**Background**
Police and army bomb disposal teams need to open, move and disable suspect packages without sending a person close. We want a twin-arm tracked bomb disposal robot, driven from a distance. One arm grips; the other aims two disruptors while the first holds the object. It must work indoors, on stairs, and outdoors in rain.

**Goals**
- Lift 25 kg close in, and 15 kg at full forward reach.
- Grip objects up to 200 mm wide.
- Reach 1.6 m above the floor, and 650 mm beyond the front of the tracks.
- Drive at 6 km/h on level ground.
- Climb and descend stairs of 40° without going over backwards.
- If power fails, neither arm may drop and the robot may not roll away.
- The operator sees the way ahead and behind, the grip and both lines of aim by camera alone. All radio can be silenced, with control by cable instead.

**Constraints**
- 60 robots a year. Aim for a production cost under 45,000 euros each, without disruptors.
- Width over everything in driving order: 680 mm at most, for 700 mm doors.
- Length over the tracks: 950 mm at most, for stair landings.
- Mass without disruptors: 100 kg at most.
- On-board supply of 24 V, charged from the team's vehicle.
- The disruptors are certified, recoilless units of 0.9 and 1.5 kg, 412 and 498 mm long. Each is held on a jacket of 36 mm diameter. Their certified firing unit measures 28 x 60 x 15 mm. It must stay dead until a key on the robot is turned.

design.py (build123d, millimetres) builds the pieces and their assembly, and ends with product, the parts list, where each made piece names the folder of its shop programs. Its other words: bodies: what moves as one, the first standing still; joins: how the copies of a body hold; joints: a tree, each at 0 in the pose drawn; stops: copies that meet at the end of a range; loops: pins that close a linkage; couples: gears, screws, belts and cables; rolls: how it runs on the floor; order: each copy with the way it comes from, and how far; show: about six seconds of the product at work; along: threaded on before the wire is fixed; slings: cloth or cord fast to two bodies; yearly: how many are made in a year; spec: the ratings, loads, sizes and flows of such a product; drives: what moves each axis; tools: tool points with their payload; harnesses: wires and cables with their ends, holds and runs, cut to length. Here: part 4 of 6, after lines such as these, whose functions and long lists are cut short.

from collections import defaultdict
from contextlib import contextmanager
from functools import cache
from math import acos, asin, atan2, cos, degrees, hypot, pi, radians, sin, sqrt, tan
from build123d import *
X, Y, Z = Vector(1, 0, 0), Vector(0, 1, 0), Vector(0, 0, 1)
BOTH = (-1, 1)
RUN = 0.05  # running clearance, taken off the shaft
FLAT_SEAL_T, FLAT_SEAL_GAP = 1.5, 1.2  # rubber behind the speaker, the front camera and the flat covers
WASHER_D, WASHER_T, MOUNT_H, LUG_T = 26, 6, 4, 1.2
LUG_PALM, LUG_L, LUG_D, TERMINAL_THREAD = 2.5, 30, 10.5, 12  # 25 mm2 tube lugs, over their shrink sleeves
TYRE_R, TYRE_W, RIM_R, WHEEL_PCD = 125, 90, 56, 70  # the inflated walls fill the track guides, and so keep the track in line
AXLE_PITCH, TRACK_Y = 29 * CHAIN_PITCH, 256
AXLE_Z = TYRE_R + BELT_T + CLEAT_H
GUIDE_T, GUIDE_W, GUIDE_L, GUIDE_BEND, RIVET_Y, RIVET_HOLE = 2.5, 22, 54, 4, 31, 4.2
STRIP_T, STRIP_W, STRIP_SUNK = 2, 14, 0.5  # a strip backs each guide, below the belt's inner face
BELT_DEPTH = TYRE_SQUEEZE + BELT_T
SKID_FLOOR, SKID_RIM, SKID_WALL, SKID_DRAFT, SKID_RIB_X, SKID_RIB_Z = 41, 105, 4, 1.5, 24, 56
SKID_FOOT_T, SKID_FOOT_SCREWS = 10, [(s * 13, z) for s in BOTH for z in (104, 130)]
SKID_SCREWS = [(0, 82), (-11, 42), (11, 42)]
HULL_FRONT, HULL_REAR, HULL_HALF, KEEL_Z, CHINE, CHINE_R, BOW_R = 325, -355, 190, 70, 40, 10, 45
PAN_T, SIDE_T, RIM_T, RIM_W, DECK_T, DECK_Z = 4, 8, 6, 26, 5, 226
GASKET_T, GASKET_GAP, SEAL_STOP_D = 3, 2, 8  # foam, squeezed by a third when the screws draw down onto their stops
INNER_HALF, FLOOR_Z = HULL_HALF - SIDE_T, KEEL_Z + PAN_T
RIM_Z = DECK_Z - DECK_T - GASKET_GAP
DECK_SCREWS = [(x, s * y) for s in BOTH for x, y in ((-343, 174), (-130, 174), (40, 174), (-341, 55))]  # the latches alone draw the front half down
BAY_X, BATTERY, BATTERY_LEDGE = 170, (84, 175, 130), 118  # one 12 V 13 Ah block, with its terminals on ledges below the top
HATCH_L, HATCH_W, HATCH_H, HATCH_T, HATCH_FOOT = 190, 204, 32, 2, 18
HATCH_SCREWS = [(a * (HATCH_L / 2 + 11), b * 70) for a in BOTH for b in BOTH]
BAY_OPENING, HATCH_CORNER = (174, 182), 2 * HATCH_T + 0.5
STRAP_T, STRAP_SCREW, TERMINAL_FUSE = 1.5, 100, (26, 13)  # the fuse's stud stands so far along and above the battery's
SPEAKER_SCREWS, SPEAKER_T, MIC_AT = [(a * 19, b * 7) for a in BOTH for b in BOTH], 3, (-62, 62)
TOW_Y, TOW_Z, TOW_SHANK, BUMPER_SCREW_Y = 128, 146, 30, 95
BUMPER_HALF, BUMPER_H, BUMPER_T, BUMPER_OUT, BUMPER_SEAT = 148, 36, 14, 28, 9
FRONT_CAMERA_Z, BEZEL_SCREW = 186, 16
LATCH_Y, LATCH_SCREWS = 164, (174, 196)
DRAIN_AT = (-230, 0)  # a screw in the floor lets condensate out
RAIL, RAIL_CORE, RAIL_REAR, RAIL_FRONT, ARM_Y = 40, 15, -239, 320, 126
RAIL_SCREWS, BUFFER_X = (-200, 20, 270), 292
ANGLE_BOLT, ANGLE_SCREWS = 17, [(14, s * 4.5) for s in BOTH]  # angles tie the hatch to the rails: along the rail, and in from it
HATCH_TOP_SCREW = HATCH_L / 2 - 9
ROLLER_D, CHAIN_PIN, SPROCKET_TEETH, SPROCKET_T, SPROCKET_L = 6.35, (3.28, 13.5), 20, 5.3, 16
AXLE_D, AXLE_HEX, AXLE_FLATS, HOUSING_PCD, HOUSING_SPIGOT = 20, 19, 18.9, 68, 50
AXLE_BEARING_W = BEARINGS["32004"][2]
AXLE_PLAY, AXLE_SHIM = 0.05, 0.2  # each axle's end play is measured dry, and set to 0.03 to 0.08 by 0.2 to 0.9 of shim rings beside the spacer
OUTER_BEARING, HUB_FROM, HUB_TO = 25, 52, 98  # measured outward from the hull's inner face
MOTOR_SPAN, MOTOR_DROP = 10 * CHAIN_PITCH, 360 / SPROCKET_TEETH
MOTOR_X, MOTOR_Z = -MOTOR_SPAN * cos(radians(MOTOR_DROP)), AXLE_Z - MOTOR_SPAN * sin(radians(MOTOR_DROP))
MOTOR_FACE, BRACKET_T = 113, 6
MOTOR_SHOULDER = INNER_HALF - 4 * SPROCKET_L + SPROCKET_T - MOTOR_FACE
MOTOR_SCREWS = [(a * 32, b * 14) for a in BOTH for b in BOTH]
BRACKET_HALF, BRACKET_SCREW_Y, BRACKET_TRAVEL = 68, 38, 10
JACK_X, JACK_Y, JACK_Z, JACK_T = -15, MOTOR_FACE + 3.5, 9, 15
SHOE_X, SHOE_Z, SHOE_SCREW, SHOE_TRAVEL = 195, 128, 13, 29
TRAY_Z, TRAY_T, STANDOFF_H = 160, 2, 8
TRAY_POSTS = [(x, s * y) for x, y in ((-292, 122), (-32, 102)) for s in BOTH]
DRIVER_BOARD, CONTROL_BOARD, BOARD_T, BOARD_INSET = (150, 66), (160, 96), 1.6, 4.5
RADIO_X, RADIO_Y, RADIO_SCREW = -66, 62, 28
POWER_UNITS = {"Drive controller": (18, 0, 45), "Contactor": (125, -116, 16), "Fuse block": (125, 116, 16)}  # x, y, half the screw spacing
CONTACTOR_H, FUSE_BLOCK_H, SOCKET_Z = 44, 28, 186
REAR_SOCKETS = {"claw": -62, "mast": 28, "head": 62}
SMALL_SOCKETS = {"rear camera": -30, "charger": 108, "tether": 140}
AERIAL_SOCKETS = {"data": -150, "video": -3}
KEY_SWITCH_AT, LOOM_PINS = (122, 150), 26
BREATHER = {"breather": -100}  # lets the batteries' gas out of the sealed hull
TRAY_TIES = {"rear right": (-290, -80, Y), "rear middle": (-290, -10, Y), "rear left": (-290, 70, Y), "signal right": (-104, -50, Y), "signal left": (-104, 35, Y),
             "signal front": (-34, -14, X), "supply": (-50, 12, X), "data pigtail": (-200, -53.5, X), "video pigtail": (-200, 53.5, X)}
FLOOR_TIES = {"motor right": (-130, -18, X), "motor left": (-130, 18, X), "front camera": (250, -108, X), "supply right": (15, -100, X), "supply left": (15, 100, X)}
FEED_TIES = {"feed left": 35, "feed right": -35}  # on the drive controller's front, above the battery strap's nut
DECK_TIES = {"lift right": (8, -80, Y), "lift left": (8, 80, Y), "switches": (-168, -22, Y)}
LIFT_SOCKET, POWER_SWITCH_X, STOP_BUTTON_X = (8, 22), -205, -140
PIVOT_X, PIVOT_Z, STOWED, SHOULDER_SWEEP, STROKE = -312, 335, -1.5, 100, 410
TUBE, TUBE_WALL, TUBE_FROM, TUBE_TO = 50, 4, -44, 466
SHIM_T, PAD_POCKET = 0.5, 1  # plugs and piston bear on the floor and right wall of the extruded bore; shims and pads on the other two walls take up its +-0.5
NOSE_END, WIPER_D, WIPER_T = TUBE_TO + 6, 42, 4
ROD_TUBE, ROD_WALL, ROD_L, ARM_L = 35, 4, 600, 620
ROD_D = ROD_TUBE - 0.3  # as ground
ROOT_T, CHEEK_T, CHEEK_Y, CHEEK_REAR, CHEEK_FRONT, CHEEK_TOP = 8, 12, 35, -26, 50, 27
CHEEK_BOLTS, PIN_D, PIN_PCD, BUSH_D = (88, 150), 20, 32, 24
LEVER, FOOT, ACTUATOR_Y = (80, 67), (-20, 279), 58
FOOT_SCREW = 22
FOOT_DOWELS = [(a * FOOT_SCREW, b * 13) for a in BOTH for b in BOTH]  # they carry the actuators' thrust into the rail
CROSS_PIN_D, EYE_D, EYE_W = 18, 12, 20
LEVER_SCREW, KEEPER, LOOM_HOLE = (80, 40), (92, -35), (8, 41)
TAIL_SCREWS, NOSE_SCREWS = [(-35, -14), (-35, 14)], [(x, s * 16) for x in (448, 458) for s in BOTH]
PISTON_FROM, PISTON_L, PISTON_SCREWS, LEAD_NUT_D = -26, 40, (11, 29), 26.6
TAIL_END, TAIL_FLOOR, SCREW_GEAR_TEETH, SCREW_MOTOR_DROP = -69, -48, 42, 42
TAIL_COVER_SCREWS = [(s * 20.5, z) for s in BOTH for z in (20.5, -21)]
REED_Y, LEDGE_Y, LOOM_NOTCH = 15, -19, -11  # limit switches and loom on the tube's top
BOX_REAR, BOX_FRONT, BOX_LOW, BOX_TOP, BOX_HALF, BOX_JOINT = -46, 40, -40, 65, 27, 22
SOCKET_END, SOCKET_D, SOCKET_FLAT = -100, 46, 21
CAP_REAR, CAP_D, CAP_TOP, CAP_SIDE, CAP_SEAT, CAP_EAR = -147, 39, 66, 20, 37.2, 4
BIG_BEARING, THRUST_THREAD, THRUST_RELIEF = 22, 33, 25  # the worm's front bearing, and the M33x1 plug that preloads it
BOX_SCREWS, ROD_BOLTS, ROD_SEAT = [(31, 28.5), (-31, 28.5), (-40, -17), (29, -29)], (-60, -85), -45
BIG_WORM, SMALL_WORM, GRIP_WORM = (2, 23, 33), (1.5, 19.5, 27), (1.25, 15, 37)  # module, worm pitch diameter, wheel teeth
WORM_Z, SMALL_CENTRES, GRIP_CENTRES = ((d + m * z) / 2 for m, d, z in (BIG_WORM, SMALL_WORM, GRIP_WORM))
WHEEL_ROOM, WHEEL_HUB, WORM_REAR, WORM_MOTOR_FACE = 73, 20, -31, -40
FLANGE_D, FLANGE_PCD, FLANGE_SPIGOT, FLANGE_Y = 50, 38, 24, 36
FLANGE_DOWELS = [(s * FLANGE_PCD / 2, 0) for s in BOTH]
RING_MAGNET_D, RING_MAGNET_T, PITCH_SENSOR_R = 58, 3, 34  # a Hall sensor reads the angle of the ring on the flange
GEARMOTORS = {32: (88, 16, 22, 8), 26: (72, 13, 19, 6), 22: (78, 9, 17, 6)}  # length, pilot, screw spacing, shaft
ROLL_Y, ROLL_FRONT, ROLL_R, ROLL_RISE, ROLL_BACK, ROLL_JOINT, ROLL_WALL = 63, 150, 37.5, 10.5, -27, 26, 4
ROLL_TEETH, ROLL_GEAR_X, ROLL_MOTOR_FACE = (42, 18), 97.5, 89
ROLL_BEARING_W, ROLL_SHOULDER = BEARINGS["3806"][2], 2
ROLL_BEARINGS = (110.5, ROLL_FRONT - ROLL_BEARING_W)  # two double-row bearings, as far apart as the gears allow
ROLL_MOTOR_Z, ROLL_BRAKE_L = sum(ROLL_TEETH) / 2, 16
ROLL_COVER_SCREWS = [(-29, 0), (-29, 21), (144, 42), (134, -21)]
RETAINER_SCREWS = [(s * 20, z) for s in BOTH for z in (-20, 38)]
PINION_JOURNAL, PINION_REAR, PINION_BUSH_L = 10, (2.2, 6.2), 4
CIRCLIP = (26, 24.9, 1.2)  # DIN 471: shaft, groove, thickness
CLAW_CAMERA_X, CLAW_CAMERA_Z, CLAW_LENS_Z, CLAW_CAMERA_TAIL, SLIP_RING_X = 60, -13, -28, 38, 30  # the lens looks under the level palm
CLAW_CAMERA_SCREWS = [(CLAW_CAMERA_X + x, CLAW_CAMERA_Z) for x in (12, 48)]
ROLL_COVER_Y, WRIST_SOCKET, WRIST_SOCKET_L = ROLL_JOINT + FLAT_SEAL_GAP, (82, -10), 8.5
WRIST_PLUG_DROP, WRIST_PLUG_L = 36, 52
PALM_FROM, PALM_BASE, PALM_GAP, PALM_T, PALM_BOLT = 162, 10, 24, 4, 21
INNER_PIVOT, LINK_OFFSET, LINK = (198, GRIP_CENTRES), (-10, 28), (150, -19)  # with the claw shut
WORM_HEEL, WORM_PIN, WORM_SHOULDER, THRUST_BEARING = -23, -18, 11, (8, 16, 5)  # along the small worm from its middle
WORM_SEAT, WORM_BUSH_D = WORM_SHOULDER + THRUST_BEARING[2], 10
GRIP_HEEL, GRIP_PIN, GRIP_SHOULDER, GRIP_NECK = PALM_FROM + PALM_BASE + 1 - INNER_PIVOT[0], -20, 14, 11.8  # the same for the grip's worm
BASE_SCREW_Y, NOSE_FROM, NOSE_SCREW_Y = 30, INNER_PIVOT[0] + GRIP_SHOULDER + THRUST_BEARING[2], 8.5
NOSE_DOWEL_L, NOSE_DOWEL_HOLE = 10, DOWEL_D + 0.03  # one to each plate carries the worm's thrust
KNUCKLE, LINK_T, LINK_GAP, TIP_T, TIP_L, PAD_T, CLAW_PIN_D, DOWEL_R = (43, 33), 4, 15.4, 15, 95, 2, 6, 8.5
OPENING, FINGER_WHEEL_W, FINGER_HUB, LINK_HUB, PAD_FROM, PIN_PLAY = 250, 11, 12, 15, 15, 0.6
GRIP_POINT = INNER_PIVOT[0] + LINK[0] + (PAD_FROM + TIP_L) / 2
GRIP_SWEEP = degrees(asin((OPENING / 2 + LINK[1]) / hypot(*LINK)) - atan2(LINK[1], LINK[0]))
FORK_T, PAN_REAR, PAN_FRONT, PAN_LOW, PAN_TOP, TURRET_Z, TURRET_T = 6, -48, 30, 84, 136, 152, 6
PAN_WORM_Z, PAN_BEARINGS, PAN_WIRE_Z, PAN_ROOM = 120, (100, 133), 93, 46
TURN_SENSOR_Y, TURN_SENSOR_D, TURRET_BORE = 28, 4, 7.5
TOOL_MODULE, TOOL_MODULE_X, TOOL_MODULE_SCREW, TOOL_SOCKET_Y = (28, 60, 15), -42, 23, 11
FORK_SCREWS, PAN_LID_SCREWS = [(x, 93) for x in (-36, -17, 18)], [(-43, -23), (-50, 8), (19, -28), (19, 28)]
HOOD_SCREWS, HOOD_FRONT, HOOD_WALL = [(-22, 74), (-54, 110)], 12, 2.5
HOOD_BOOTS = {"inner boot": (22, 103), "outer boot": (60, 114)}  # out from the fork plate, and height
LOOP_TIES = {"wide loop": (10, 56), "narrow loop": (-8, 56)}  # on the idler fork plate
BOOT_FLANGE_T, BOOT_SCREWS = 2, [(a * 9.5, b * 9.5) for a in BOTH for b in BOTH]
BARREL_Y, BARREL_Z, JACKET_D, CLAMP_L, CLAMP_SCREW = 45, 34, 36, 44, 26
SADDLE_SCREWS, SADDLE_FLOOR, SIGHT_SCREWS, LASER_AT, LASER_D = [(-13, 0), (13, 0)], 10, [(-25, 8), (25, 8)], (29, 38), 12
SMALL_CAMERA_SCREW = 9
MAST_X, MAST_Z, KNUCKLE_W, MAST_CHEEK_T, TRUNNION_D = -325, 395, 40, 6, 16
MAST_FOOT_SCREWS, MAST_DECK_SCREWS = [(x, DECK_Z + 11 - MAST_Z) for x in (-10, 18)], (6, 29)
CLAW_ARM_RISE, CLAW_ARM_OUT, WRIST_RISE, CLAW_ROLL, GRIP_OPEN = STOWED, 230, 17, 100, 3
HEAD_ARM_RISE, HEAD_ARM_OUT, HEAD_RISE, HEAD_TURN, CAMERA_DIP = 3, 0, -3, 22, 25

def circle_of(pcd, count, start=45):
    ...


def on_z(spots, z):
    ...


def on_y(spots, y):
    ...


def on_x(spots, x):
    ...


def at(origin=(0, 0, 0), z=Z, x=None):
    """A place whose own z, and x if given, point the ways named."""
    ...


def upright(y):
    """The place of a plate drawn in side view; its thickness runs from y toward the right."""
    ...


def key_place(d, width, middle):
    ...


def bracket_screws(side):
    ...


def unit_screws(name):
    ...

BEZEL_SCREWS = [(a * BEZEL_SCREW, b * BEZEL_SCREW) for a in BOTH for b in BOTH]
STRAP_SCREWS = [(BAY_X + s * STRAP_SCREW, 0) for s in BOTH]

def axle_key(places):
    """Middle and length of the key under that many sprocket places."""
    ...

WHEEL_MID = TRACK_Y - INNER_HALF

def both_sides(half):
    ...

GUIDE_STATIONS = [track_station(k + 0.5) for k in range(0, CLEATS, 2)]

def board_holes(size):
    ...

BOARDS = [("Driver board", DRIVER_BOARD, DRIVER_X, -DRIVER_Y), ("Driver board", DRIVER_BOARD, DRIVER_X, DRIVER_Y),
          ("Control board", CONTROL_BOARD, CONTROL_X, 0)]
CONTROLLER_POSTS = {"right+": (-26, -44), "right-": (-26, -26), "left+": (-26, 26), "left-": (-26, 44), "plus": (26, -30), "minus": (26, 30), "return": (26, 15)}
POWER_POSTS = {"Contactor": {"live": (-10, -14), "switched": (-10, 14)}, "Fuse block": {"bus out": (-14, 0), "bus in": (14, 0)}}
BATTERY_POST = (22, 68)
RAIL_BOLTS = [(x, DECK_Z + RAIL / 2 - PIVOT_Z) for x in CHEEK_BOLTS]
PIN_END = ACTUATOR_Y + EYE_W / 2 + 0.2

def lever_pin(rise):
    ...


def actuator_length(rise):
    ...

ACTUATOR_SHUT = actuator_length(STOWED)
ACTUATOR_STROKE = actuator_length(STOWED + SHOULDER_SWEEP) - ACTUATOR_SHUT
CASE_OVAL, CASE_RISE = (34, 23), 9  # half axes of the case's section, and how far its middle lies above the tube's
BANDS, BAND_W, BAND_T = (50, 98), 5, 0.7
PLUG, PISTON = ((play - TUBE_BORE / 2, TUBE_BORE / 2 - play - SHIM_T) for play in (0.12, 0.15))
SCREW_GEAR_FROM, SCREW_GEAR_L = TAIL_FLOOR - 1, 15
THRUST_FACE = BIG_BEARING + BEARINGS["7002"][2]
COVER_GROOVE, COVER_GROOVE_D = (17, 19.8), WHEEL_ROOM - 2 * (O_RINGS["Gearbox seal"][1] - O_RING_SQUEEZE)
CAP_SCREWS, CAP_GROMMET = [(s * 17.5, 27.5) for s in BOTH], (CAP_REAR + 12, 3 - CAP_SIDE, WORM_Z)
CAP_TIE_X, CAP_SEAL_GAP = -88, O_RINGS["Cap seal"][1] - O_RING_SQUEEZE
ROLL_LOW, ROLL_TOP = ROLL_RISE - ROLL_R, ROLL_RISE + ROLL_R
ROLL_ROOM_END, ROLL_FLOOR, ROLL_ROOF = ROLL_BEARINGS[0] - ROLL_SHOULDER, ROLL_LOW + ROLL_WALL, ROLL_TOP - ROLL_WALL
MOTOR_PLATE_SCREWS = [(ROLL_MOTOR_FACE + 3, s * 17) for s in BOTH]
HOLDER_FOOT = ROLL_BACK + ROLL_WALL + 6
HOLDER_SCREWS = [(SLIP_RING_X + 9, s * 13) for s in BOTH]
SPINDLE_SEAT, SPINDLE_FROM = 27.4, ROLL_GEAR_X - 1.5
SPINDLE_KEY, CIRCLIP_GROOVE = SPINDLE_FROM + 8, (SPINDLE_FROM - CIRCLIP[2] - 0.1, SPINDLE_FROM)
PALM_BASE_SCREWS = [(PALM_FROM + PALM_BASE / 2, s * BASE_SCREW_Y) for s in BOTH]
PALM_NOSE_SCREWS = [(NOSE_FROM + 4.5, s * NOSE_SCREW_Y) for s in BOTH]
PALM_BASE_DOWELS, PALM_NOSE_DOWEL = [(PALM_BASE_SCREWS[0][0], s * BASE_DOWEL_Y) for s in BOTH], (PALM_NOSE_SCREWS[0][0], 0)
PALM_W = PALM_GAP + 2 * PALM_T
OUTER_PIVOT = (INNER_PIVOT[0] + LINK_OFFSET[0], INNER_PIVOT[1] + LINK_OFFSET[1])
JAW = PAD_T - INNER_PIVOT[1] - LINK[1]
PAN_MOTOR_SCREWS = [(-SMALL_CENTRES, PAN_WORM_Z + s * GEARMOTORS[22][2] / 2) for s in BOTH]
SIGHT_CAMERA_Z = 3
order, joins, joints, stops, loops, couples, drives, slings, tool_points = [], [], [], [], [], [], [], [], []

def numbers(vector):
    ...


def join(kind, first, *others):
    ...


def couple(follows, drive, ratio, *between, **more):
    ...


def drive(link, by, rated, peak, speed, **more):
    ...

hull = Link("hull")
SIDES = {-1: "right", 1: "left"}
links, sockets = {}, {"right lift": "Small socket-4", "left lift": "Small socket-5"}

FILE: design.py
def build_axle(side, x, name, stack):
    """stack names what sits on the inner end, from the hull's side inward."""
    fixed = hull * at((x, side * INNER_HALF, AXLE_Z), side * Y, X)
    wheel = links[name] = fixed.joint(name, axis=side * Z)
    with fixed.group(name + " bearing unit", Z, 80):
        housing = fixed.put("Axle housing")
        fixed.o_ring("Housing seal", (0, 0, SIDE_T), Z)
        rings = [fixed.bearing("32004", (0, 0, AXLE_BEARING_W + AXLE_PLAY), -Z, housing, wheel, play=AXLE_PLAY)]
        wheel.put("Bearing spacer", Pos(0, 0, AXLE_BEARING_W), Z)
        wheel.put("Bearing shim", Pos(0, 0, OUTER_BEARING - AXLE_SHIM), Z)
        rings.append(fixed.bearing("32004", (0, 0, OUTER_BEARING), Z, housing, wheel))
        join("press", housing, fixed.put("Shaft seal", Pos(0, 0, OUTER_BEARING + AXLE_BEARING_W + 1), Z))
        join("glue", wheel.put("Middle axle" if x == 0 else "End axle", way=Z, travel=120), *rings)
        middle, length = axle_key(len(stack))
        wheel.put(f"Key 6x{length}", key_place(AXLE_D, 6, middle), X)
    fixed.screws("Cap screw M6x16", on_z(circle_of(HOUSING_PCD, 4), SIDE_T + 8), Z)
    names = [wheel.put(piece, Pos(0, 0, -(k + 1) * SPROCKET_L), -Z, (len(stack) - k) * SPROCKET_L + 12, lowered=130) for k, piece in enumerate(stack)]
    wheel.end_washer((0, 0, -len(stack) * SPROCKET_L), -Z)
    return wheel, names


def build_drive(side):
    word = SIDES[side]
    rear, on_rear = build_axle(side, -AXLE_PITCH, word + " rear wheel", ["Sprocket", "Sprocket spacer"])
    middle, on_middle = build_axle(side, 0, word + " track", ["Sprocket"] * 3)
    front, on_front = build_axle(side, AXLE_PITCH, word + " front wheel", ["Sprocket spacer", "Sprocket"])
    for x in (-SHOE_X, SHOE_X):
        shoe = hull * at((x, side * INNER_HALF, SHOE_Z), -side * Y, side * X)
        shoe.put("Chain shoe", way=Z, travel=22, lowered=160)
        shoe.screws("Washer M5", [(s * SHOE_SCREW, 0, 37) for s in BOTH], Z, 47)
        shoe.screws("Cap screw M5x45", [(s * SHOE_SCREW, 0, 39) for s in BOTH], Z)
    face = hull * at((MOTOR_X, side * MOTOR_FACE, MOTOR_Z), side * Y, X)
    shaft = face.joint(word + " motor", axis=side * Z)
    foot = Pos(MOTOR_X, side * MOTOR_FACE, FLOOR_Z) * Rot(0, 0, 90 - 90 * side)
    with hull.group(word + " motor unit", path=[[0, -side * 30, 0], [0, 0, 170]]):
        hull.put("Motor bracket", foot)
        motor = face.unit("Drive motor", "Drive motor shaft", shaft, -Z)
        face.screws("Button screw M6x16", on_z(MOTOR_SCREWS, BRACKET_T), Z)
        pinion = shaft.put("Sprocket", at((0, 0, MOTOR_SHOULDER + SPROCKET_L), -Z, X), Z)
        shaft.end_washer((0, 0, MOTOR_SHOULDER + SPROCKET_L), Z)
    hull.put("Bracket clamp", foot * Pos(0, 0, BRACKET_T), path=[[-5, 0, 0], [0, 0, 160]])
    hull.screws("Thin nut M6", [(JACK_X + JACK_T, side * JACK_Y, FLOOR_Z + JACK_Z)], X, 5, lowered=160)
    hull.screws("Button screw M6x35", [(MOTOR_X + BRACKET_HALF + 35, side * JACK_Y, FLOOR_Z + JACK_Z)], X, lowered=160)
    hull.sealed(8, "Button screw M8x20", on_z(bracket_screws(side), KEEL_Z), -Z)
    runs = [(rear, on_rear[0], "Axle chain", 180), (front, on_front[1], "Axle chain", 0), (shaft, pinion, "Motor chain", 180 + MOTOR_DROP)]
    for k, (follower, sprocket, piece, angle) in enumerate(runs):
        plane = side * (INNER_HALF - (k + 1) * SPROCKET_L + SPROCKET_T / 2)
        chain = hull.put(piece, Pos(0, 0, AXLE_Z) * upright(plane) * Rot(0, 0, angle), in_place="threaded")
        couples.append({"follows": follower.body, "drive": middle.body, "between": [sprocket, on_middle[k]], "belt": chain})
    drive(middle, motor, 22, 90, 990, brake=True)  # with the payload, 45 degree stairs ask 58 N m, or 51 A a side, for the half minute of a flight


def build_track(side):
    for x in (-AXLE_PITCH / 2, AXLE_PITCH / 2):
        skid = hull * at((x, side * HULL_HALF, 0), side * Y, -side * X)
        skid.put("Skid bracket", way=Z)
        skid.screws("Cap screw M6x18", on_z(SKID_FOOT_SCREWS, SKID_FOOT_T), Z, 50)
        skid.put("Track skid", way=Z)
        skid.screws("Skid sleeve", on_z(SKID_SCREWS, SKID_FLOOR - SKID_WALL), Z, 80)
        skid.screws("Washer M6", on_z(SKID_SCREWS, SKID_FLOOR), Z, 80)
        skid.screws("Button screw M6x16", on_z(SKID_SCREWS, SKID_FLOOR + 1.6), Z, 90)
    for name in ("rear wheel", "track", "front wheel"):
        wheel = links[f"{SIDES[side]} {name}"]
        with wheel.group(wheel.body + " with hub", Z, 90):
            wheel.put("Wheel hub")
            middle = wheel * Pos(0, 0, WHEEL_MID)
            middle.unit("Wheel rim", "Tyre", middle, Z, 80)
            middle.screws("Button screw M8x16", on_z(circle_of(WHEEL_PCD, 4), 2), Z)
        wheel.end_washer((0, 0, HUB_TO), Z)
    loop = hull * Pos(0, side * TRACK_Y, AXLE_Z)
    join("overmould", *(loop.put(piece, in_place="wound") for piece in ("Track cord", "Track")))
    for station in (loop * place for place in GUIDE_STATIONS):
        strip = station.put("Guide strip", Pos(0, 0, STRIP_SUNK - BELT_DEPTH), side * Y, 100)
        guide = station.put("Track guide", way=Z, travel=75)
        for rivet in station.screws("Rivet", [(0, s * RIVET_Y, GUIDE_T) for s in BOTH], Z, 18):
            join("stake", rivet, guide, strip, f"Track-{(side + 3) // 2}")


def stud_on(name, spot, height):
    x, y, _ = POWER_UNITS[name]
    return name + "-1", 5, (x + spot[0], y + spot[1], FLOOR_Z + height + 6)


BATTERY_X = BATTERY[0] / 2 + 0.1
TERMINALS = {**{name: stud_on("Drive controller", spot, 28) for name, spot in CONTROLLER_POSTS.items()},
         **{name: stud_on("Contactor", spot, CONTACTOR_H) for name, spot in POWER_POSTS["Contactor"].items()},
         **{name: stud_on("Fuse block", spot, FUSE_BLOCK_H) for name, spot in POWER_POSTS["Fuse block"].items()},
         **{f"cell {n}{pole}": (f"Battery-{n}", 6, (BAY_X + a * (BATTERY_X + BATTERY_POST[0]), a * b * BATTERY_POST[1], FLOOR_Z + BATTERY_LEDGE + 6))
            for n, a in ((1, -1), (2, 1)) for pole, b in (("-", -1), ("+", 1))}}
FUSE_AT = TERMINALS["cell 1+"][2]
TERMINALS["fuse"] = "Terminal fuse-1", 6, (FUSE_AT[0] + TERMINAL_FUSE[0], FUSE_AT[1], FUSE_AT[2] + TERMINAL_FUSE[1])
LUG_WAYS = {"fuse": X, "cell 2-": -X, "cell 2+": Y, "cell 1-": -X, "bus in": X, "bus out": -X, "live": -X, "switched": -X, "plus": -Y, "minus": Y}
lugs = {}


def build_electrics():
    hull.sealed(5, "Button screw M5x10", [(*DRAIN_AT, KEEL_Z)], -Z)
    for name, (x, y, along) in FLOOR_TIES.items():
        hull.tie_mount(name, "Hull pan-1", (x, y, FLOOR_Z), Z, along, travel=160)
    for name, (x, y, _) in POWER_UNITS.items():
        hull.put(name, Pos(x, y, FLOOR_Z), Z, 160)
        hull.sealed(5, "Button screw M5x12", on_z(unit_screws(name), KEEL_Z), -Z)
    for name, y in FEED_TIES.items():
        hull.tie_mount(name, "Drive controller-1", (POWER_UNITS["Drive controller"][0] + 40, y, FLOOR_Z + 22), X, Y, travel=3, lowered=160)
    nose = hull * at((HULL_FRONT, 0, FRONT_CAMERA_Z), X)
    with nose.group("front camera", -Z, 34, lowered=70):
        nose.put("Front camera", Pos(0, 0, -PAN_T - FLAT_SEAL_GAP))
        nose.put("Camera gasket", Pos(0, 0, -PAN_T - FLAT_SEAL_GAP), Z, 20)
    nose.put("Camera bezel", way=Z)
    nose.screws("Button screw M4x16", on_z(BEZEL_SCREWS, 3), Z)
    hull.put("Bumper", Pos(HULL_FRONT, 0, TOW_Z), X)
    hull.screws("Cap screw M6x30", [(HULL_FRONT + BUMPER_SEAT, s * BUMPER_SCREW_Y, TOW_Z) for s in BOTH], X)
    hull.sealed(6, "Lock nut M6", [(HULL_FRONT - PAN_T, s * BUMPER_SCREW_Y, TOW_Z) for s in BOTH], -X, 26, lowered=100)
    for s in BOTH:
        hull.put("Tow eye", at((HULL_FRONT + BUMPER_T, s * TOW_Y, TOW_Z), X, Z), X)
    hull.sealed(8, "Lock nut M8", [(HULL_FRONT - PAN_T, s * TOW_Y, TOW_Z) for s in BOTH], -X, 26, lowered=100)
    for piece, nut, row in (("Loom socket", "Panel nut M20", REAR_SOCKETS), ("Small socket", "Panel nut M16", SMALL_SOCKETS),
                            ("Aerial socket", "Panel nut M6", AERIAL_SOCKETS), ("Breather", "Panel nut M16", BREATHER)):
        sockets.update(zip(row, hull.screws(piece, [(HULL_REAR, y, SOCKET_Z) for y in row.values()], -X, 20)))
        hull.screws(nut, [(HULL_REAR + PAN_T, y, SOCKET_Z) for y in row.values()], X, 26, lowered=60)
    hull.screws("Key switch", [(HULL_REAR, *KEY_SWITCH_AT)], -X, 25)
    hull.screws("Panel nut M16", [(HULL_REAR + PAN_T, *KEY_SWITCH_AT)], X, 26, lowered=100)
    hull.screws("Tray post", on_z(TRAY_POSTS, FLOOR_Z), Z, 160)
    hull.sealed(5, "Button screw M5x12", on_z(TRAY_POSTS, KEEL_Z), -Z)
    shelf = hull * Pos(0, 0, TRAY_Z)
    with hull.group("electronics tray", Z, 80):
        tray = shelf.put("Board tray")
        for piece, size, x, y in BOARDS:
            board = shelf * Pos(x, y, 0)
            join("press", tray, *board.screws("Standoff", on_z(board_holes(size), 0), Z, 12))  # self-clinching
            board.put(piece, Pos(0, 0, STANDOFF_H), Z, 30)
            board.screws("Button screw M3x8", on_z(board_holes(size), STANDOFF_H + BOARD_T), Z)
        for s, piece in ((-1, "Data radio"), (1, "Video transmitter")):
            shelf.put(piece, Pos(RADIO_X, s * RADIO_Y, TRAY_T), Z, 30)
            shelf.screws("Button screw M3x8", [(RADIO_X, s * RADIO_Y + b * RADIO_SCREW, 0) for b in BOTH], -Z)
    shelf.screws("Button screw M5x12", on_z(TRAY_POSTS, TRAY_T), Z)
    for name, (x, y, along) in TRAY_TIES.items():
        shelf.tie_mount(name, tray, (x, y, TRAY_T), Z, along, travel=70)
    for s in BOTH:
        hull.put("Battery", Pos(BAY_X + s * BATTERY_X, 0, FLOOR_Z + 2) * Rot(0, 0, 90 - 90 * s), Z, 200)


def build_terminals():
    hull.put("Battery strap", Pos(BAY_X, 0, FLOOR_Z), in_place="threaded")
    hull.sealed(5, "Button screw M5x16", on_z(STRAP_SCREWS, KEEL_Z), -Z)
    hull.screws("Washer M5", on_z(STRAP_SCREWS, FLOOR_Z + STRAP_T), Z, 170)
    hull.screws("Lock nut M5", on_z(STRAP_SCREWS, FLOOR_Z + STRAP_T + 2), Z, 170)
    hull.put("Terminal fuse", Pos(*FUSE_AT), Z, 40)
    hull.put("Bypass diode", Pos(*POWER_UNITS["Contactor"][:2], FLOOR_Z + CONTACTOR_H + 6), Z, 130)
    for name, (_, d, (x, y, z)) in TERMINALS.items():
        stack = z + LUG_T * (name in POWER_POSTS["Contactor"])
        if name in LUG_WAYS:
            seated = hull * at((x, y, stack), Z, LUG_WAYS[name])
            lugs[name] = seated, seated.put(f"Cable lug M{d}", way=Z, travel=130)
        stack += LUG_PALM if name in LUG_WAYS else LUG_T
        head, = hull.screws("Lock nut M6" if name == "fuse" else f"Button screw M{d}x{2 * d}", [(x, y, stack)], Z, 130)
        if d == 6:
            join("press", head, hull.put("Terminal cap", Pos(x, y, z + TERMINAL_THREAD - 7 if name == "fuse" else stack), Z, 30))

def build_deck():
    under = DECK_Z - DECK_T
    join("glue", "Hull rim-1", hull.put("Deck gasket", Pos(0, 0, RIM_Z), Z))
    hull.screws("Seal stop", on_z(DECK_SCREWS, RIM_Z), Z, 20)
    with hull.group("deck", Z, 80):
        deck = hull.put("Deck", Pos(0, 0, under))
        for name, (x, y, along) in DECK_TIES.items():
            hull.tie_mount(name, deck, (x, y, under), -Z, along)
        for y in (-ARM_Y, ARM_Y):
            rail = hull * Pos(0, y, DECK_Z + RAIL / 2)
            with hull.group(SIDES[y // ARM_Y] + " rail", Z):
                rail.put("Rail")
                for x, way in [(x, -Z) for x in RAIL_SCREWS] + [(x, Z) for x in (FOOT[0] - FOOT_SCREW, FOOT[0] + FOOT_SCREW, BUFFER_X)]:
                    rail.put("Slot nut", at(X * x + way * 16, way, X), X, RAIL_FRONT + 15 - x)
                inward = Y * (-y / ARM_Y)
                rail.put("Slot nut", at(X * (BAY_X + HATCH_L / 2 + ANGLE_BOLT) + inward * 16, inward, X), X)
                rail.put("Rail cap", at((RAIL_FRONT, 0, 0), X), X)
                rail.screws("Button screw M8x16", [(RAIL_FRONT + 3, 0, 0)], X)
                rail.put("Buffer", Pos(BUFFER_X, 0, RAIL / 2), Z)
                rail.screws("Button screw M6x16", [(BUFFER_X, 0, RAIL / 2 + 5)], Z)
                foot = hull * Pos(FOOT[0], y, FOOT[1])
                anchor = foot.put("Foot block", way=Z)
                rail.screws("Button screw M6x20", [(FOOT[0] + s * FOOT_SCREW, 0, RAIL / 2 + 9) for s in BOTH], Z)
                join("press", anchor, *rail.screws("Foot dowel", [(FOOT[0] + u, v, RAIL / 2 - 9) for u, v in FOOT_DOWELS], Z, 40))
                foot.put("Actuator pin", at(z=Y), Y, 100)
                foot.screws("Set screw M6x6", [(0, 0, (CROSS_PIN_D - RUN) / 2 + 6)], Z)
            hull.sealed(6, "Button screw M6x16", [(x, y, under) for x in RAIL_SCREWS], -Z)
        hull.put("Mast foot", Pos(MAST_X, 0, MAST_Z), Z)
        hull.sealed(6, "Button screw M6x20", [(MAST_X + x, 0, under) for x in MAST_DECK_SCREWS], -Z)
        for piece, spots in (("Small socket", both_sides([LIFT_SOCKET])[::-1]), ("Power switch", [(POWER_SWITCH_X, 0)]), ("Stop button", [(STOP_BUTTON_X, 0)])):
            hull.screws(piece, on_z(spots, DECK_Z), Z, 30)
            hull.screws("Panel nut M16", on_z(spots, under), -Z, 20)
    hull.screws("Button screw M5x16", on_z(DECK_SCREWS, DECK_Z), Z)
    for y in (-LATCH_Y, LATCH_Y):
        hull.put("Latch", Pos(HULL_FRONT, y, 0), X, 20)
        hull.screws("Button screw M4x10", [(HULL_FRONT + 5, y, z) for z in LATCH_SCREWS], X)


def build_battery_bay():
    seal = DECK_Z + GASKET_GAP
    join("glue", "Deck-1", hull.put("Hatch gasket", Pos(BAY_X, 0, DECK_Z), Z))
    hull.screws("Seal stop", [(BAY_X + x, y, DECK_Z) for x, y in HATCH_SCREWS], Z, 20)
    lid = hull * at((BAY_X, 0, seal + HATCH_H), -Z, X)
    with hull.group("hatch", Z):
        hatch = lid.put("Hatch")
        join("weld", hatch, *lid.screws("Hatch corner", [(a * (HATCH_L - HATCH_CORNER) / 2, b * (HATCH_W - HATCH_CORNER) / 2, HATCH_H / 2) for a in BOTH for b in BOTH], -Z, 40))
        lid.put("Speaker gasket", at((HATCH_L / 2, 0, HATCH_H / 2), X), X, 30)
        lid.put("Speaker", at((HATCH_L / 2 + FLAT_SEAL_GAP, 0, HATCH_H / 2), X), X, 30)
        lid.screws("Tapping screw 2.9x8", [(HATCH_L / 2 + FLAT_SEAL_GAP + SPEAKER_T, y, HATCH_H / 2 + z) for y, z in SPEAKER_SCREWS], X)
        with lid.group("microphone", -Z, 15):
            lid.screws("Microphone", [(MIC_AT[0], -MIC_AT[1], 0)], -Z, 15)
            lid.o_ring("Microphone seal", (MIC_AT[0], -MIC_AT[1], 0), -Z)
        lid.screws("Thin nut M8", [(MIC_AT[0], -MIC_AT[1], HATCH_T)], Z, 12)
        lid.screws("Tapping screw 2.9x8", [(HATCH_TOP_SCREW, 0, 0)], -Z)
        lid.tie_mount("hatch", hatch, (-60, 30, HATCH_T), Z, X, travel=40)
    hull.screws("Button screw M5x10", [(BAY_X + x, y, seal + HATCH_T) for x, y in HATCH_SCREWS], Z)
    for s in BOTH:
        angle = hull * at((BAY_X + HATCH_L / 2, s * (ARM_Y - RAIL / 2), DECK_Z + RAIL / 2), -s * Z, X)
        angle.put("Hatch angle", way=-s * Z, travel=40)
        angle.screws("Tapping screw 2.9x8", [(HATCH_T, y, z) for y, z in ANGLE_SCREWS], X)
        angle.screws("Button screw M6x12", [(ANGLE_BOLT, HATCH_T, 0)], Y)


def build_gearbox(slider, name, rise, sweep):
    """The worm gearbox on a rod's end; gives its output."""
    box = slider * Pos(ARM_L - PISTON_FROM, 0, 0)
    teeth = BIG_WORM[2]
    output = links[name] = box.joint(name, Rot(0, -rise, 0), -Y, range=[sweep[0] - rise, sweep[1] - rise])
    worm = box.joint(name + " worm", at((0, 0, WORM_Z), X, -Z) * Rot(0, 0, teeth * rise))
    shaft = output * at(z=Y, x=Z)
    with box.group(name + " gearbox", X, 120):
        housing = box.put("Gearbox housing")
        face = box * at((WORM_MOTOR_FACE, 0, WORM_Z), X, Z)
        motor = face.unit("Worm gearmotor", "Worm gearmotor shaft", worm, -Z, 100, Pos(0, 0, WORM_MOTOR_FACE))
        face.screws("Cap screw M3x10", [(0, s * GEARMOTORS[32][2] / 2, 5) for s in BOTH], Z, 90)
        rings = [box.bearing("7002", (WORM_REAR, 0, WORM_Z), X, housing, worm, 80)]
        far = box.bearing("6004", (0, -BOX_JOINT, 0), Y, housing, output)
        wheel = shaft.put("Big worm wheel", way=Z, travel=40)
        with box.group(name + " output", Y):
            cover = box.put("Gearbox cover")
            box.put("Gearbox seal", at((0, sum(COVER_GROOVE) / 2, 0), Y), -Y, 20)
            near = box.bearing("6004", (0, BOX_JOINT, 0), -Y, cover, output)
            flanged = shaft.put("Output shaft", way=Z)
            join("glue", flanged, near, far, shaft.put("Ring magnet", Pos(0, 0, BOX_HALF + 1.5), Z, 20))
            join("press", flanged, *output.screws("Flange dowel", on_y(FLANGE_DOWELS, FLANGE_Y - 8), Y, 14))
            for turn in (0, 180):
                (shaft * Rot(0, 0, turn)).put("Key 6x20", key_place(AXLE_D, 6, 0), X)
        box.screws("Button screw M4x12", on_y(BOX_SCREWS, BOX_HALF), Y)
        thread = worm.put("Big worm", way=Z, travel=80, lead=pi * BIG_WORM[0], at=worm.point(0, 0, 0))
        rings.append(box.bearing("7002", (BIG_BEARING, 0, WORM_Z), X, housing, worm))
        join("glue", thread, *rings, motor[1])  # retaining compound; the motor's shaft is keyed too
        box.put("Thrust plug", at((THRUST_FACE, 0, WORM_Z), X), X, 15)
        sensor = links[name + " sensor"] = box * at((-PITCH_SENSOR_R, BOX_HALF, 0), Y, Z)
        join("glue", cover, sensor.put("Pitch sensor", way=Z, travel=20))
        box.put("Cap seal", at((WORM_MOTOR_FACE - CAP_SEAL_GAP / 2, 0, WORM_Z), X), -X, 100)
        box.put("Motor cap", way=-X, travel=100)
        box.put("Cap grommet", at(CAP_GROMMET, -Y), -Y, 10)
        box.screws("Cap screw M3x10", on_x(CAP_SCREWS, BOX_REAR - CAP_EAR), -X, 110)
    box.screws("Cap screw M6x55", [(x, SOCKET_FLAT, 0) for x in ROD_BOLTS], Y)
    box.screws("Lock nut M6", [(x, -SOCKET_FLAT, 0) for x in ROD_BOLTS], -Y, 15)
    couple(worm, output, teeth, thread, wheel)
    drive(output, motor, 121, 152, 7.8)  # 8 N m x 33 x 0.46 in grease, and the driver limits the peak, at which the bronze bears 580 MPa; the worm locks itself
    links[name + " gearbox"] = box
    return output


def build_arm(side, word, rise, out):
    """A shoulder with its two actuators, and the telescope; gives the slider."""
    post = hull * Pos(PIVOT_X, side * ARM_Y, PIVOT_Z)
    arm = links[word + " shoulder"] = post.joint(word + " shoulder", Rot(0, -rise, 0), -Y, range=[STOWED - rise, STOWED + SHOULDER_SWEEP - rise])
    slider = arm.joint(word + " telescope", Pos(PISTON_FROM + out, 0, 0), X, "slide", range=[-out, STROKE - out])
    screw = arm.joint(word + " lead screw", at(z=X, x=Z))
    face = arm * at((TUBE_FROM, 0, -SCREW_MOTOR_DROP), -X, Y)
    rotor = face.joint(word + " telescope motor", Rot(0, 0, 180 / SCREW_GEAR_TEETH - 90))
    for s in BOTH:
        post.put("Cheek spacer", at((0, 0, RAIL_BOLTS[0][1]), s * Y, X), s * Y, 15)
        post.put("Cheek", upright(s * (CHEEK_Y + CHEEK_T / 2) + CHEEK_T / 2), Z)
    post.screws("Cap screw M8x110", on_y(RAIL_BOLTS, side * (CHEEK_Y + CHEEK_T)), side * Y)
    post.screws("Lock nut M8", on_y(RAIL_BOLTS, -side * (CHEEK_Y + CHEEK_T)), -side * Y, 20)
    with hull.group(word + " arm", Z, 150):
        arm.put("Arm tube")
        with arm.group(word + " screw drive", -X, 500):
            tail = arm.put("Tail block")
            join("glue", tail, *arm.shims("Tail shim", TUBE_FROM, PLUG[1]))
            rings = [arm.bearing("708", (PISTON_FROM - 7, 0, 0), X, tail, screw), arm.bearing("708", (TAIL_FLOOR + 6, 0, 0), -X, tail, screw)]
            motor = face.unit("Telescope gearmotor", "Telescope gearmotor shaft", rotor, -Z)
            face.screws("Button screw M3x10", [(0, s * GEARMOTORS[32][2] / 2, 4) for s in BOTH], Z, 35)
            spindle = screw.put("Lead screw", way=Z)
            join("glue", spindle, *rings)
            screw.put("Key 2x12", key_place(8, 2, SCREW_GEAR_FROM - SCREW_GEAR_L / 2), path=[numbers(Vector(screw.way(v)) * far) for v, far in ((X, 3), (-Z, 30))])
            driven = screw.put("Screw gear", at((0, 0, SCREW_GEAR_FROM), -Z, X), -Z)
            screw.screws("Thin nut M8", [(0, 0, SCREW_GEAR_FROM - SCREW_GEAR_L)], -Z, 10)
            pinion = rotor.put("Screw gear", Pos(0, 0, TUBE_FROM - SCREW_GEAR_FROM), Z)
            join("glue", motor[1], pinion)  # keyed; retaining compound keeps it from wandering
            arm.put("Tail cover", at((TAIL_END - 3, 0, 0), X), -X)
            arm.screws("Button screw M4x10", on_x(TAIL_COVER_SCREWS, TAIL_END - 3), -X)
        with slider.group(word + " slider", X, TUBE_TO - PISTON_FROM - out + 10):
            slider.put("Arm rod")
            nut = slider.put("Lead nut", way=-X)
            piston = slider.put("Piston", way=-X)
            join("press", piston, slider.put("Magnet", Pos(PISTON_L / 2, REED_Y, PISTON[1] - 3.2), Z))
            for s in BOTH:
                slider.screws("Button screw M5x10", [(x, s * ROD_D / 2, 0) for x in PISTON_SCREWS], s * Y, 16)
            slider.shims("Slide pad", 0, PISTON[1] - PAD_POCKET)
        with arm.group(word + " nose", X, out + 170):
            nose = arm.put("Nose bush")
            join("glue", nose, *arm.shims("Nose shim", TUBE_TO - PISTON_L, PLUG[1]))
            join("press", nose, arm.put("Rod wiper", at((NOSE_END - WIPER_T, 0, 0), X), X, 10))
        for s in BOTH:
            arm.screws("Button screw M4x10", on_y(NOSE_SCREWS, s * TUBE / 2), s * Y)
        arm.put("Lever block", way=Z)
        arm.put("Keeper", Pos(KEEPER[0], 0, KEEPER[1]), -Z)
        for s in BOTH:
            outside = s * (TUBE / 2 + ROOT_T)
            plate = arm.put(SIDES[s].title() + " root plate", upright(s * (TUBE + ROOT_T) / 2 + ROOT_T / 2), s * Y)
            join("press", plate, arm.put("Shoulder bush", at((0, outside, 0), s * Y), s * Y))
            arm.screws("Countersunk screw M6x20", on_y(TAIL_SCREWS, outside), s * Y)
            arm.screws("Button screw M8x20", on_y([LEVER_SCREW, KEEPER], outside), s * Y)
        arm.put("Actuator pin", at((LEVER[0], 0, LEVER[1]), Y), Y, 110)
        arm.screws("Set screw M6x6", [(LEVER[0], 0, LEVER[1] + (CROSS_PIN_D - RUN) / 2 + 6)], Z)
        arm.put("Loom grommet", at((LOOM_HOLE[0], -side * TUBE / 2, LOOM_HOLE[1]), -side * Y), -side * Y, 15)
    for s in BOTH:
        cap = post * at((0, s * (CHEEK_Y + CHEEK_T), 0), s * Y, Z)
        cap.put("Shoulder pin", way=Z, travel=25)
        cap.screws("Button screw M4x12", on_z(circle_of(PIN_PCD, 3, 0), 4), Z)
    eye, length = lever_pin(rise), actuator_length(rise)
    slant = degrees(atan2(eye[0] - FOOT[0], eye[1] - FOOT[1]))
    for s in BOTH:
        name, y = f"{word} {SIDES[s]} actuator", side * ARM_Y + s * ACTUATOR_Y
        case = links[name] = hull.joint(name, Pos(FOOT[0], y, FOOT[1]) * Rot(0, slant, 0), Y)
        rod = case.joint(name + " rod", Pos(0, 0, length), Z, "slide", range=[ACTUATOR_SHUT - length, ACTUATOR_SHUT + ACTUATOR_STROKE - length])
        unit = [case.copy("Actuator case"), case.copy("Actuator tube"), rod.copy("Actuator rod")]
        hull.step(unit + [case.copy("Actuator band", Pos(CASE_RISE, 0, z)) for z in BANDS], s * Y, 24)
        hull.retain((FOOT[0], side * ARM_Y + s * PIN_END, FOOT[1]), s * Y)
        arm.retain((LEVER[0], s * PIN_END, LEVER[1]), s * Y)
        loops.append({"between": [rod.body, arm.body], "at": rod.point(0, 0, 0), "axis": [0, 1, 0]})
    drive(arm, unit[::2], 480, 580, 5)  # 2 x 2500 N on a 97 mm lever; one actuator is named for the pair
    stops.extend({"joint": slider.body, "at": end, "between": [piston, other]} for end, other in ((-out, tail), (STROKE - out, nose)))
    couple(screw, slider, -360 / 3, spindle, nut, unit=True)
    couple(rotor, screw, 1, pinion, driven)
    drive(slider, motor, 1500, 2100, 8.5)  # 2.1 N m on a 3 mm lead x 0.34, against 780 N in the greased guides under the payload at full reach; the screw locks itself
    return slider


def build_finger(palm, worm, thread, side):
    hand, word = palm * Rot(90 - 90 * side, 0, 0), {1: "upper", -1: "lower"}[side]
    swing, faces = Rot(0, 0, GRIP_OPEN), (-LINK_GAP / 2 - LINK_T, LINK_GAP / 2)
    inner = hand.joint("grip" if side > 0 else "lower finger", Pos(*INNER_PIVOT) * swing, **({"range": [-GRIP_OPEN, GRIP_SWEEP - GRIP_OPEN]} if side > 0 else {}))
    outer = hand.joint(word + " outer link", Pos(*OUTER_PIVOT) * swing)
    tip = inner.joint(word + " fingertip", Pos(*LINK) * swing.inverse())
    with hand.group(word + " inner links", Y):
        wheel = inner.put("Finger wheel", Rot(0, 0, -90 * side))
        hand.put("Gear guard", way=Y)
        plates = [inner.put("Inner link", Pos(0, 0, z), s * Z) for s, z in zip(BOTH, faces)]
        placing, clocking = inner.screws("Dowel", [(0, s * DOWEL_R, -11) for s in BOTH], Z, 30)
        join("press", placing, wheel, *plates)
        join("press", clocking, wheel)
    with hand.group(word + " outer links", Y):
        outer.put("Outer link", Pos(0, 0, faces[0]))
        outer.put("Knuckle post", Pos(*KNUCKLE), Z)
        outer.put("Outer link", Pos(0, 0, faces[1]), Z)
        for s in BOTH:
            outer.screws("Button screw M4x10", [(*KNUCKLE, -s * faces[0])], s * Z)
    jaw = tip.put("Fingertip", Pos(0, 0, -TIP_T / 2), X)
    join("glue", jaw, tip.put("Finger pad", upright(JAW), -Y, 4))
    for link, piece, spots, half in ((hand, "Palm pin", [INNER_PIVOT, OUTER_PIVOT], PALM_GAP / 2 + PALM_T), (tip, "Tip pin", [(0, 0), LINK_OFFSET], -faces[0])):
        link.screws(piece, on_z(spots, half + PIN_PLAY / 2), Z, 40)
        link.screws("Button screw M4x8", on_z(spots, -half - PIN_PLAY / 2), -Z)
    loops.append({"between": [outer.body, tip.body], "at": tip.point(*LINK_OFFSET, 0), "axis": tip.way(Z)})
    if side > 0:
        couple(worm, inner, -GRIP_WORM[2], thread, wheel)
    else:
        couple(inner, worm, -1 / GRIP_WORM[2], wheel, thread)
    return inner


def build_claw(wrist):
    (wrist * at(z=Y, x=Z)).end_washer((0, 0, -BOX_JOINT), -Z)
    case = links["roll housing"] = wrist * Pos(0, ROLL_Y, 0)
    palm = links["claw roll"] = case.joint("claw roll", Rot(CLAW_ROLL, 0, 0), X)
    axis, ratio = palm * at(z=X, x=Z), -ROLL_TEETH[0] / ROLL_TEETH[1]
    housing = case.put("Roll housing", way=Y)
    case.screws("Cap screw M5x12", on_y(circle_of(FLANGE_PCD, 4), ROLL_BACK + ROLL_WALL), Y, 65)
    inlet = links["wrist socket"] = case * at((*WRIST_SOCKET, ROLL_LOW), -Z, -X)
    inlet.put("Wrist socket", way=Z, travel=15)
    case.tie_mount("roll floor", housing, (22, 0, ROLL_FLOOR), Z, X, path=[numbers(Vector(case.way(Z)) * 8), numbers(Y * 60)])
    case.put("Panel nut M16", Pos(*WRIST_SOCKET, ROLL_FLOOR), path=[numbers(Vector(case.way(Z)) * 8), numbers(Y * 60)])
    join("press", housing, case.put("Pinion bush", at((ROLL_ROOM_END, 0, ROLL_MOTOR_Z), X), X))
    rings = [case.bearing("3806", (ROLL_BEARINGS[0], 0, 0), X, housing, palm)]
    case.put("Roll spacer", at((ROLL_BEARINGS[0] + ROLL_BEARING_W, 0, 0), X), X)
    rings.append(case.bearing("3806", (ROLL_BEARINGS[1], 0, 0), X, housing, palm))
    case.put("Roll retainer", at((ROLL_FRONT, 0, 0), X), X)
    case.screws("Countersunk screw M3x10", on_x(RETAINER_SCREWS, ROLL_FRONT + 3), X)
    sideways = lambda back: [numbers(Vector(case.way(-X)) * back), numbers(Y * 60)]
    gear = axis.put("Spindle gear", path=sideways(ROLL_SHOULDER + 1))
    with palm.group("spindle", X, 80):
        spindle = axis.put("Spindle")
        axis.put("Key 3x14", key_place(SPINDLE_SEAT, 3, SPINDLE_KEY), X)
    join("glue", spindle, *rings)
    join("snap", spindle, axis.put("Circlip", Pos(0, 0, SPINDLE_FROM - CIRCLIP[2]), path=sideways(6)))
    face = case * at((ROLL_MOTOR_FACE, 0, ROLL_MOTOR_Z), X, Z)
    rotor = face.joint("roll motor", Rot(0, 0, 180 / ROLL_TEETH[1] + ratio * CLAW_ROLL))
    with case.group("roll drive", path=sideways(9)):
        join("press", face.put("Roll motor plate", Rot(0, 0, -90)), face.put("Pinion bush", Pos(0, 0, 6 - PINION_BUSH_L), Z))
        motor = face.unit("Roll gearmotor", "Roll gearmotor shaft", rotor, -Z)
        face.screws("Button screw M3x10", [(0, s * GEARMOTORS[26][2] / 2, 6) for s in BOTH], Z)
        pinion = rotor.put("Roll pinion", way=Z)
    case.screws("Button screw M3x10", on_z(MOTOR_PLATE_SCREWS, ROLL_TOP), Z)
    couple(rotor, palm, ratio, pinion, gear)
    drive(palm, motor, 13, 19, 60, brake=True)  # 5.9 N m x 42 / 18 x 0.95; without power, the motor's brake holds 43 N m
    worm = palm.joint("grip worm", at((INNER_PIVOT[0], 0, 0), X, Y) * Rot(0, 0, -GRIP_WORM[2] * GRIP_OPEN))
    with palm.group("grip drive", X, 90):
        join("press", palm.put("Palm base"), *palm.screws("Palm base dowel", on_z(PALM_BASE_DOWELS, -PALM_W / 2), Z, PALM_W))
        face = axis * Pos(0, 0, PALM_FROM) * Rot(0, 0, 30)
        motor = face.unit("Grip gearmotor", "Grip gearmotor shaft", worm, -Z, turn=Pos(0, 0, PALM_FROM - INNER_PIVOT[0]))
        face.screws("Countersunk screw M3x16", [(0, s * GEARMOTORS[22][2] / 2, PALM_BASE) for s in BOTH], Z)
        face.put("Thrust washer", Pos(0, 0, PALM_BASE), Z)
        thread = worm.pinned_worm("Grip worm", "Grip pin", 12, GRIP_PIN)
    palm.screws("Countersunk screw M5x18", [(PALM_FROM + PALM_BASE, s * PALM_BOLT, 0) for s in BOTH], X)
    palm.put("Thrust bearing", at((NOSE_FROM, 0, 0), -X), X, 20)
    with palm.group("palm nose", X):
        nose = palm.put("Palm nose")
        join("press", nose, palm.put("Worm bush", at((NOSE_FROM, 0, 0), X), -X))
        for s in BOTH:
            join("press", nose, *palm.screws("Palm nose dowel", [(*PALM_NOSE_DOWEL, s * (PALM_W / 2 - NOSE_DOWEL_L))], s * Z, NOSE_DOWEL_L))
    for s in BOTH:
        palm.put("Palm plate", at((0, 0, s * PALM_GAP / 2), s * Z, X), s * Z)
        palm.screws("Button screw M4x10", on_z(PALM_BASE_SCREWS + PALM_NOSE_SCREWS, s * (PALM_GAP / 2 + PALM_T)), s * Z)
    # 3.4 N m x 37 x 0.45 in grease, for both fingers. They shut at the driver's limit with 245 N at the pads, and the worm keeps that: 30 kg at a friction of 0.6
    drive(build_finger(palm, worm, thread, 1), motor, 56, 74, 5.8)
    build_finger(palm, worm, thread, -1)
    with case.group("claw slip ring", path=sideways(10)):
        holder = case.put("Slip ring holder")
        ring = (case * at((SLIP_RING_X, 0, 0), X)).unit("Slip ring", "Slip ring rotor", axis, Z, turn=Pos(0, 0, SLIP_RING_X))
        join("glue", holder, ring[0])
        join("glue", axis.put("Rotor cup", way=Z), ring[1], motor[0])
    case.screws("Button screw M3x10", on_y(HOLDER_SCREWS, HOLDER_FOOT), Y, 56)
    outside = ROLL_COVER_Y + 3
    case.put("Roll gasket", upright(ROLL_JOINT + FLAT_SEAL_T), Y)
    with case.group("roll cover", Y):
        case.put("Roll cover", upright(outside))
        case.put("Claw camera", at((0, outside, CLAW_CAMERA_Z), Y, X), Y)
        case.screws("Button screw M4x10", on_y(CLAW_CAMERA_SCREWS, ROLL_COVER_Y), -Y)
    case.screws("Button screw M4x10", on_y(ROLL_COVER_SCREWS, outside), Y)
    case.tie_mount("claw camera", "Roll cover-1", (-16, outside, 10), Y, X)
    case.step([inlet.copy("Wrist plug"), inlet.copy("Plug gland", at((WRIST_PLUG_L - 22, 0, WRIST_PLUG_DROP), X))], -Z, 14)
    tool_points.append({"on": "Palm nose-1", "at": palm.point(GRIP_POINT, 0, 0), "payload_kg": 29})  # between the pads, with the telescope drawn in; run right out, 20 kg keeps the robot level

def build_head(fork):
    turret = links["head rotation"] = fork.joint("head rotation", Rot(0, 0, HEAD_TURN), range=[-177.5 - HEAD_TURN, 177.5 - HEAD_TURN])
    worm = fork.joint("turret worm", at((-SMALL_CENTRES, 0, PAN_WORM_Z), -Y, X) * Rot(0, 0, -SMALL_WORM[2] * HEAD_TURN))
    outside, axis = FLANGE_Y + FORK_T, turret * Rot(0, 0, 180)
    with fork.group("turret gearbox", Y, 20):
        housing = fork.put("Turret housing")
        join("press", housing, fork.put("Worm bush", at((-SMALL_CENTRES, -WORM_SEAT, PAN_WORM_Z), -Y), Y, 70))
        fork.put("Thrust bearing", at((-SMALL_CENTRES, -WORM_SEAT, PAN_WORM_Z), Y), Y)
        lower = fork.bearing("6002", (0, 0, PAN_BEARINGS[0]), Z, housing, turret)
        with fork.group("turret shaft", Z, 45):
            lid = fork.put("Turret lid")
            upper = fork.bearing("6002", (0, 0, PAN_BEARINGS[1] + 9), -Z, lid, turret)
            join("glue", lid, fork.put("Turret sensor", Pos(0, TURN_SENSOR_Y, PAN_TOP - 2), Z))
            fork.o_ring("Turret seal", (0, 0, PAN_TOP + 8), -Z, 1)
            flanged = axis.put("Turret shaft", way=Z)
            join("glue", flanged, upper, lower, axis.put("Ring magnet", Pos(0, 0, PAN_TOP + 9), Z))
            join("press", flanged, axis.put("Turret bung", Pos(0, 0, TURRET_Z + 3), Z))
            axis.put("Key 4x16", key_place(15, 4, PAN_WORM_Z), X)
            wheel = axis.put("Turret wheel", Pos(0, 0, PAN_WORM_Z), -Z)
            axis.screws("Set screw M4x4", [(-11.5, 0, PAN_WORM_Z + 8.5)], -X)
        fork.screws("Button screw M4x16", on_z(PAN_LID_SCREWS, PAN_TOP + 8), Z)
        with fork.group("turret drive", Y, 70, lead=pi * SMALL_WORM[0], at=worm.point(0, 0, 0)):
            fork.put("Drive fork plate", upright(outside))
            face = fork * at((-SMALL_CENTRES, outside, PAN_WORM_Z), -Y, X)
            motor = face.unit("Turret gearmotor", "Turret gearmotor shaft", worm, -Z, turn=Pos(0, 0, -outside))
            fork.screws("Countersunk screw M3x12", on_y(PAN_MOTOR_SCREWS, FLANGE_Y), -Y)
            face.put("Thrust sleeve", Pos(0, 0, FORK_T), Z)
            thread = worm.pinned_worm("Small worm", "Drive pin", 14, WORM_PIN)
        fork.screws("Button screw M5x16", on_y(FORK_SCREWS, outside), Y)
        fork.put("Head grommet", at((0, FLANGE_Y, PAN_WIRE_Z), Y), Y, 12)
    fork.screws("Button screw M5x12", on_y(circle_of(FLANGE_PCD, 4), outside), Y)
    fork.put("Fork spacer", at((0, -BOX_JOINT, 0), -Y), -Y, 20)
    fork.put("Idler fork plate", upright(-FLANGE_Y), -Y, 20)
    fork.screws("Button screw M5x16", on_y(FORK_SCREWS, -outside), -Y)
    fork.screws("Button screw M8x35", [(0, -outside, 0)], -Y)
    couple(worm, turret, -SMALL_WORM[2], thread, wheel)
    drive(turret, motor, 26, 37, 10.5)  # 2.6 N m x 27 x 0.37
    table = turret * Pos(0, 0, TURRET_Z + TURRET_T)
    with turret.group("turret plate", Z):
        turret.put("Turret plate", Pos(0, 0, TURRET_Z))
        links["tool module"] = table * Pos(TOOL_MODULE_X, 0, 0)
        links["tool module"].put("Tool module", way=Z)
        turret.screws("Button screw M4x12", [(TOOL_MODULE_X, s * TOOL_MODULE_SCREW, TURRET_Z) for s in BOTH], -Z)
    table.screws("Countersunk screw M5x12", on_z(circle_of(FLANGE_PCD, 4), 0), Z)
    table.tie_mount("turret", "Turret plate-1", (CLAMP_L / 2 - 3, 0, 0), Z, X)
    for s in BOTH:
        saddle = table * Pos(0, s * BARREL_Y, 0)
        saddle.put("Saddle", way=Z)
        saddle.screws("Cap screw M5x16", on_z(SADDLE_SCREWS, SADDLE_FLOOR), Z, 42)
        sight = links[SIDES[s] + " sight"] = saddle * at((CLAMP_L / 2, 0, 0), X)
        with sight.group(SIDES[s] + " sight", Z):
            plate = sight.put("Sight plate")
            sight.put("Sight camera", Pos(0, SIGHT_CAMERA_Z, 8), Z)
            sight.screws("Countersunk screw M3x14", [(b * SMALL_CAMERA_SCREW, SIGHT_CAMERA_Z, 0) for b in BOTH], -Z)
            join("glue", plate, *sight.screws("Laser", [(b * LASER_AT[0], LASER_AT[1], 8) for b in BOTH], Z, 15))
        sight.screws("Button screw M4x16", on_z(SIGHT_SCREWS, 8), Z)
    for s, word in ((-1, "Light"), (1, "Heavy")):
        barrel = links[SIDES[s] + " barrel"] = table * at((0, s * BARREL_Y, BARREL_Z), X)
        barrel.unit(word + " disruptor", word + " disruptor jacket", barrel, Y)
        cap = barrel.put("Clamp cap", Pos(0, 0, -10), Y)
        barrel.screws("Cap screw M6x30", [(-s * CLAMP_SCREW, 18, 0)], Y)
        barrel.put("Clamp knob", at((s * CLAMP_SCREW, 18, 0), Y, Z), Y, 40)
        join("clamp", word + " disruptor jacket-1", cap)
    for name, (x, z) in LOOP_TIES.items():
        fork.tie_mount(name, "Idler fork plate-1", (x, -outside, z), -Y, Z)
    fork.put("Motor hood", upright(outside), Y, 90)
    fork.screws("Button screw M4x10", on_y(HOOD_SCREWS, outside + 4), Y)
    fork.screws("Hood boot", [(HOOD_FRONT, outside + out, z) for out, z in HOOD_BOOTS.values()], X, 10)
    fork.screws("Tapping screw 2.9x8", [(HOOD_FRONT + BOOT_FLANGE_T, outside + out + u, z + v) for out, z in HOOD_BOOTS.values() for u, v in BOOT_SCREWS], X)
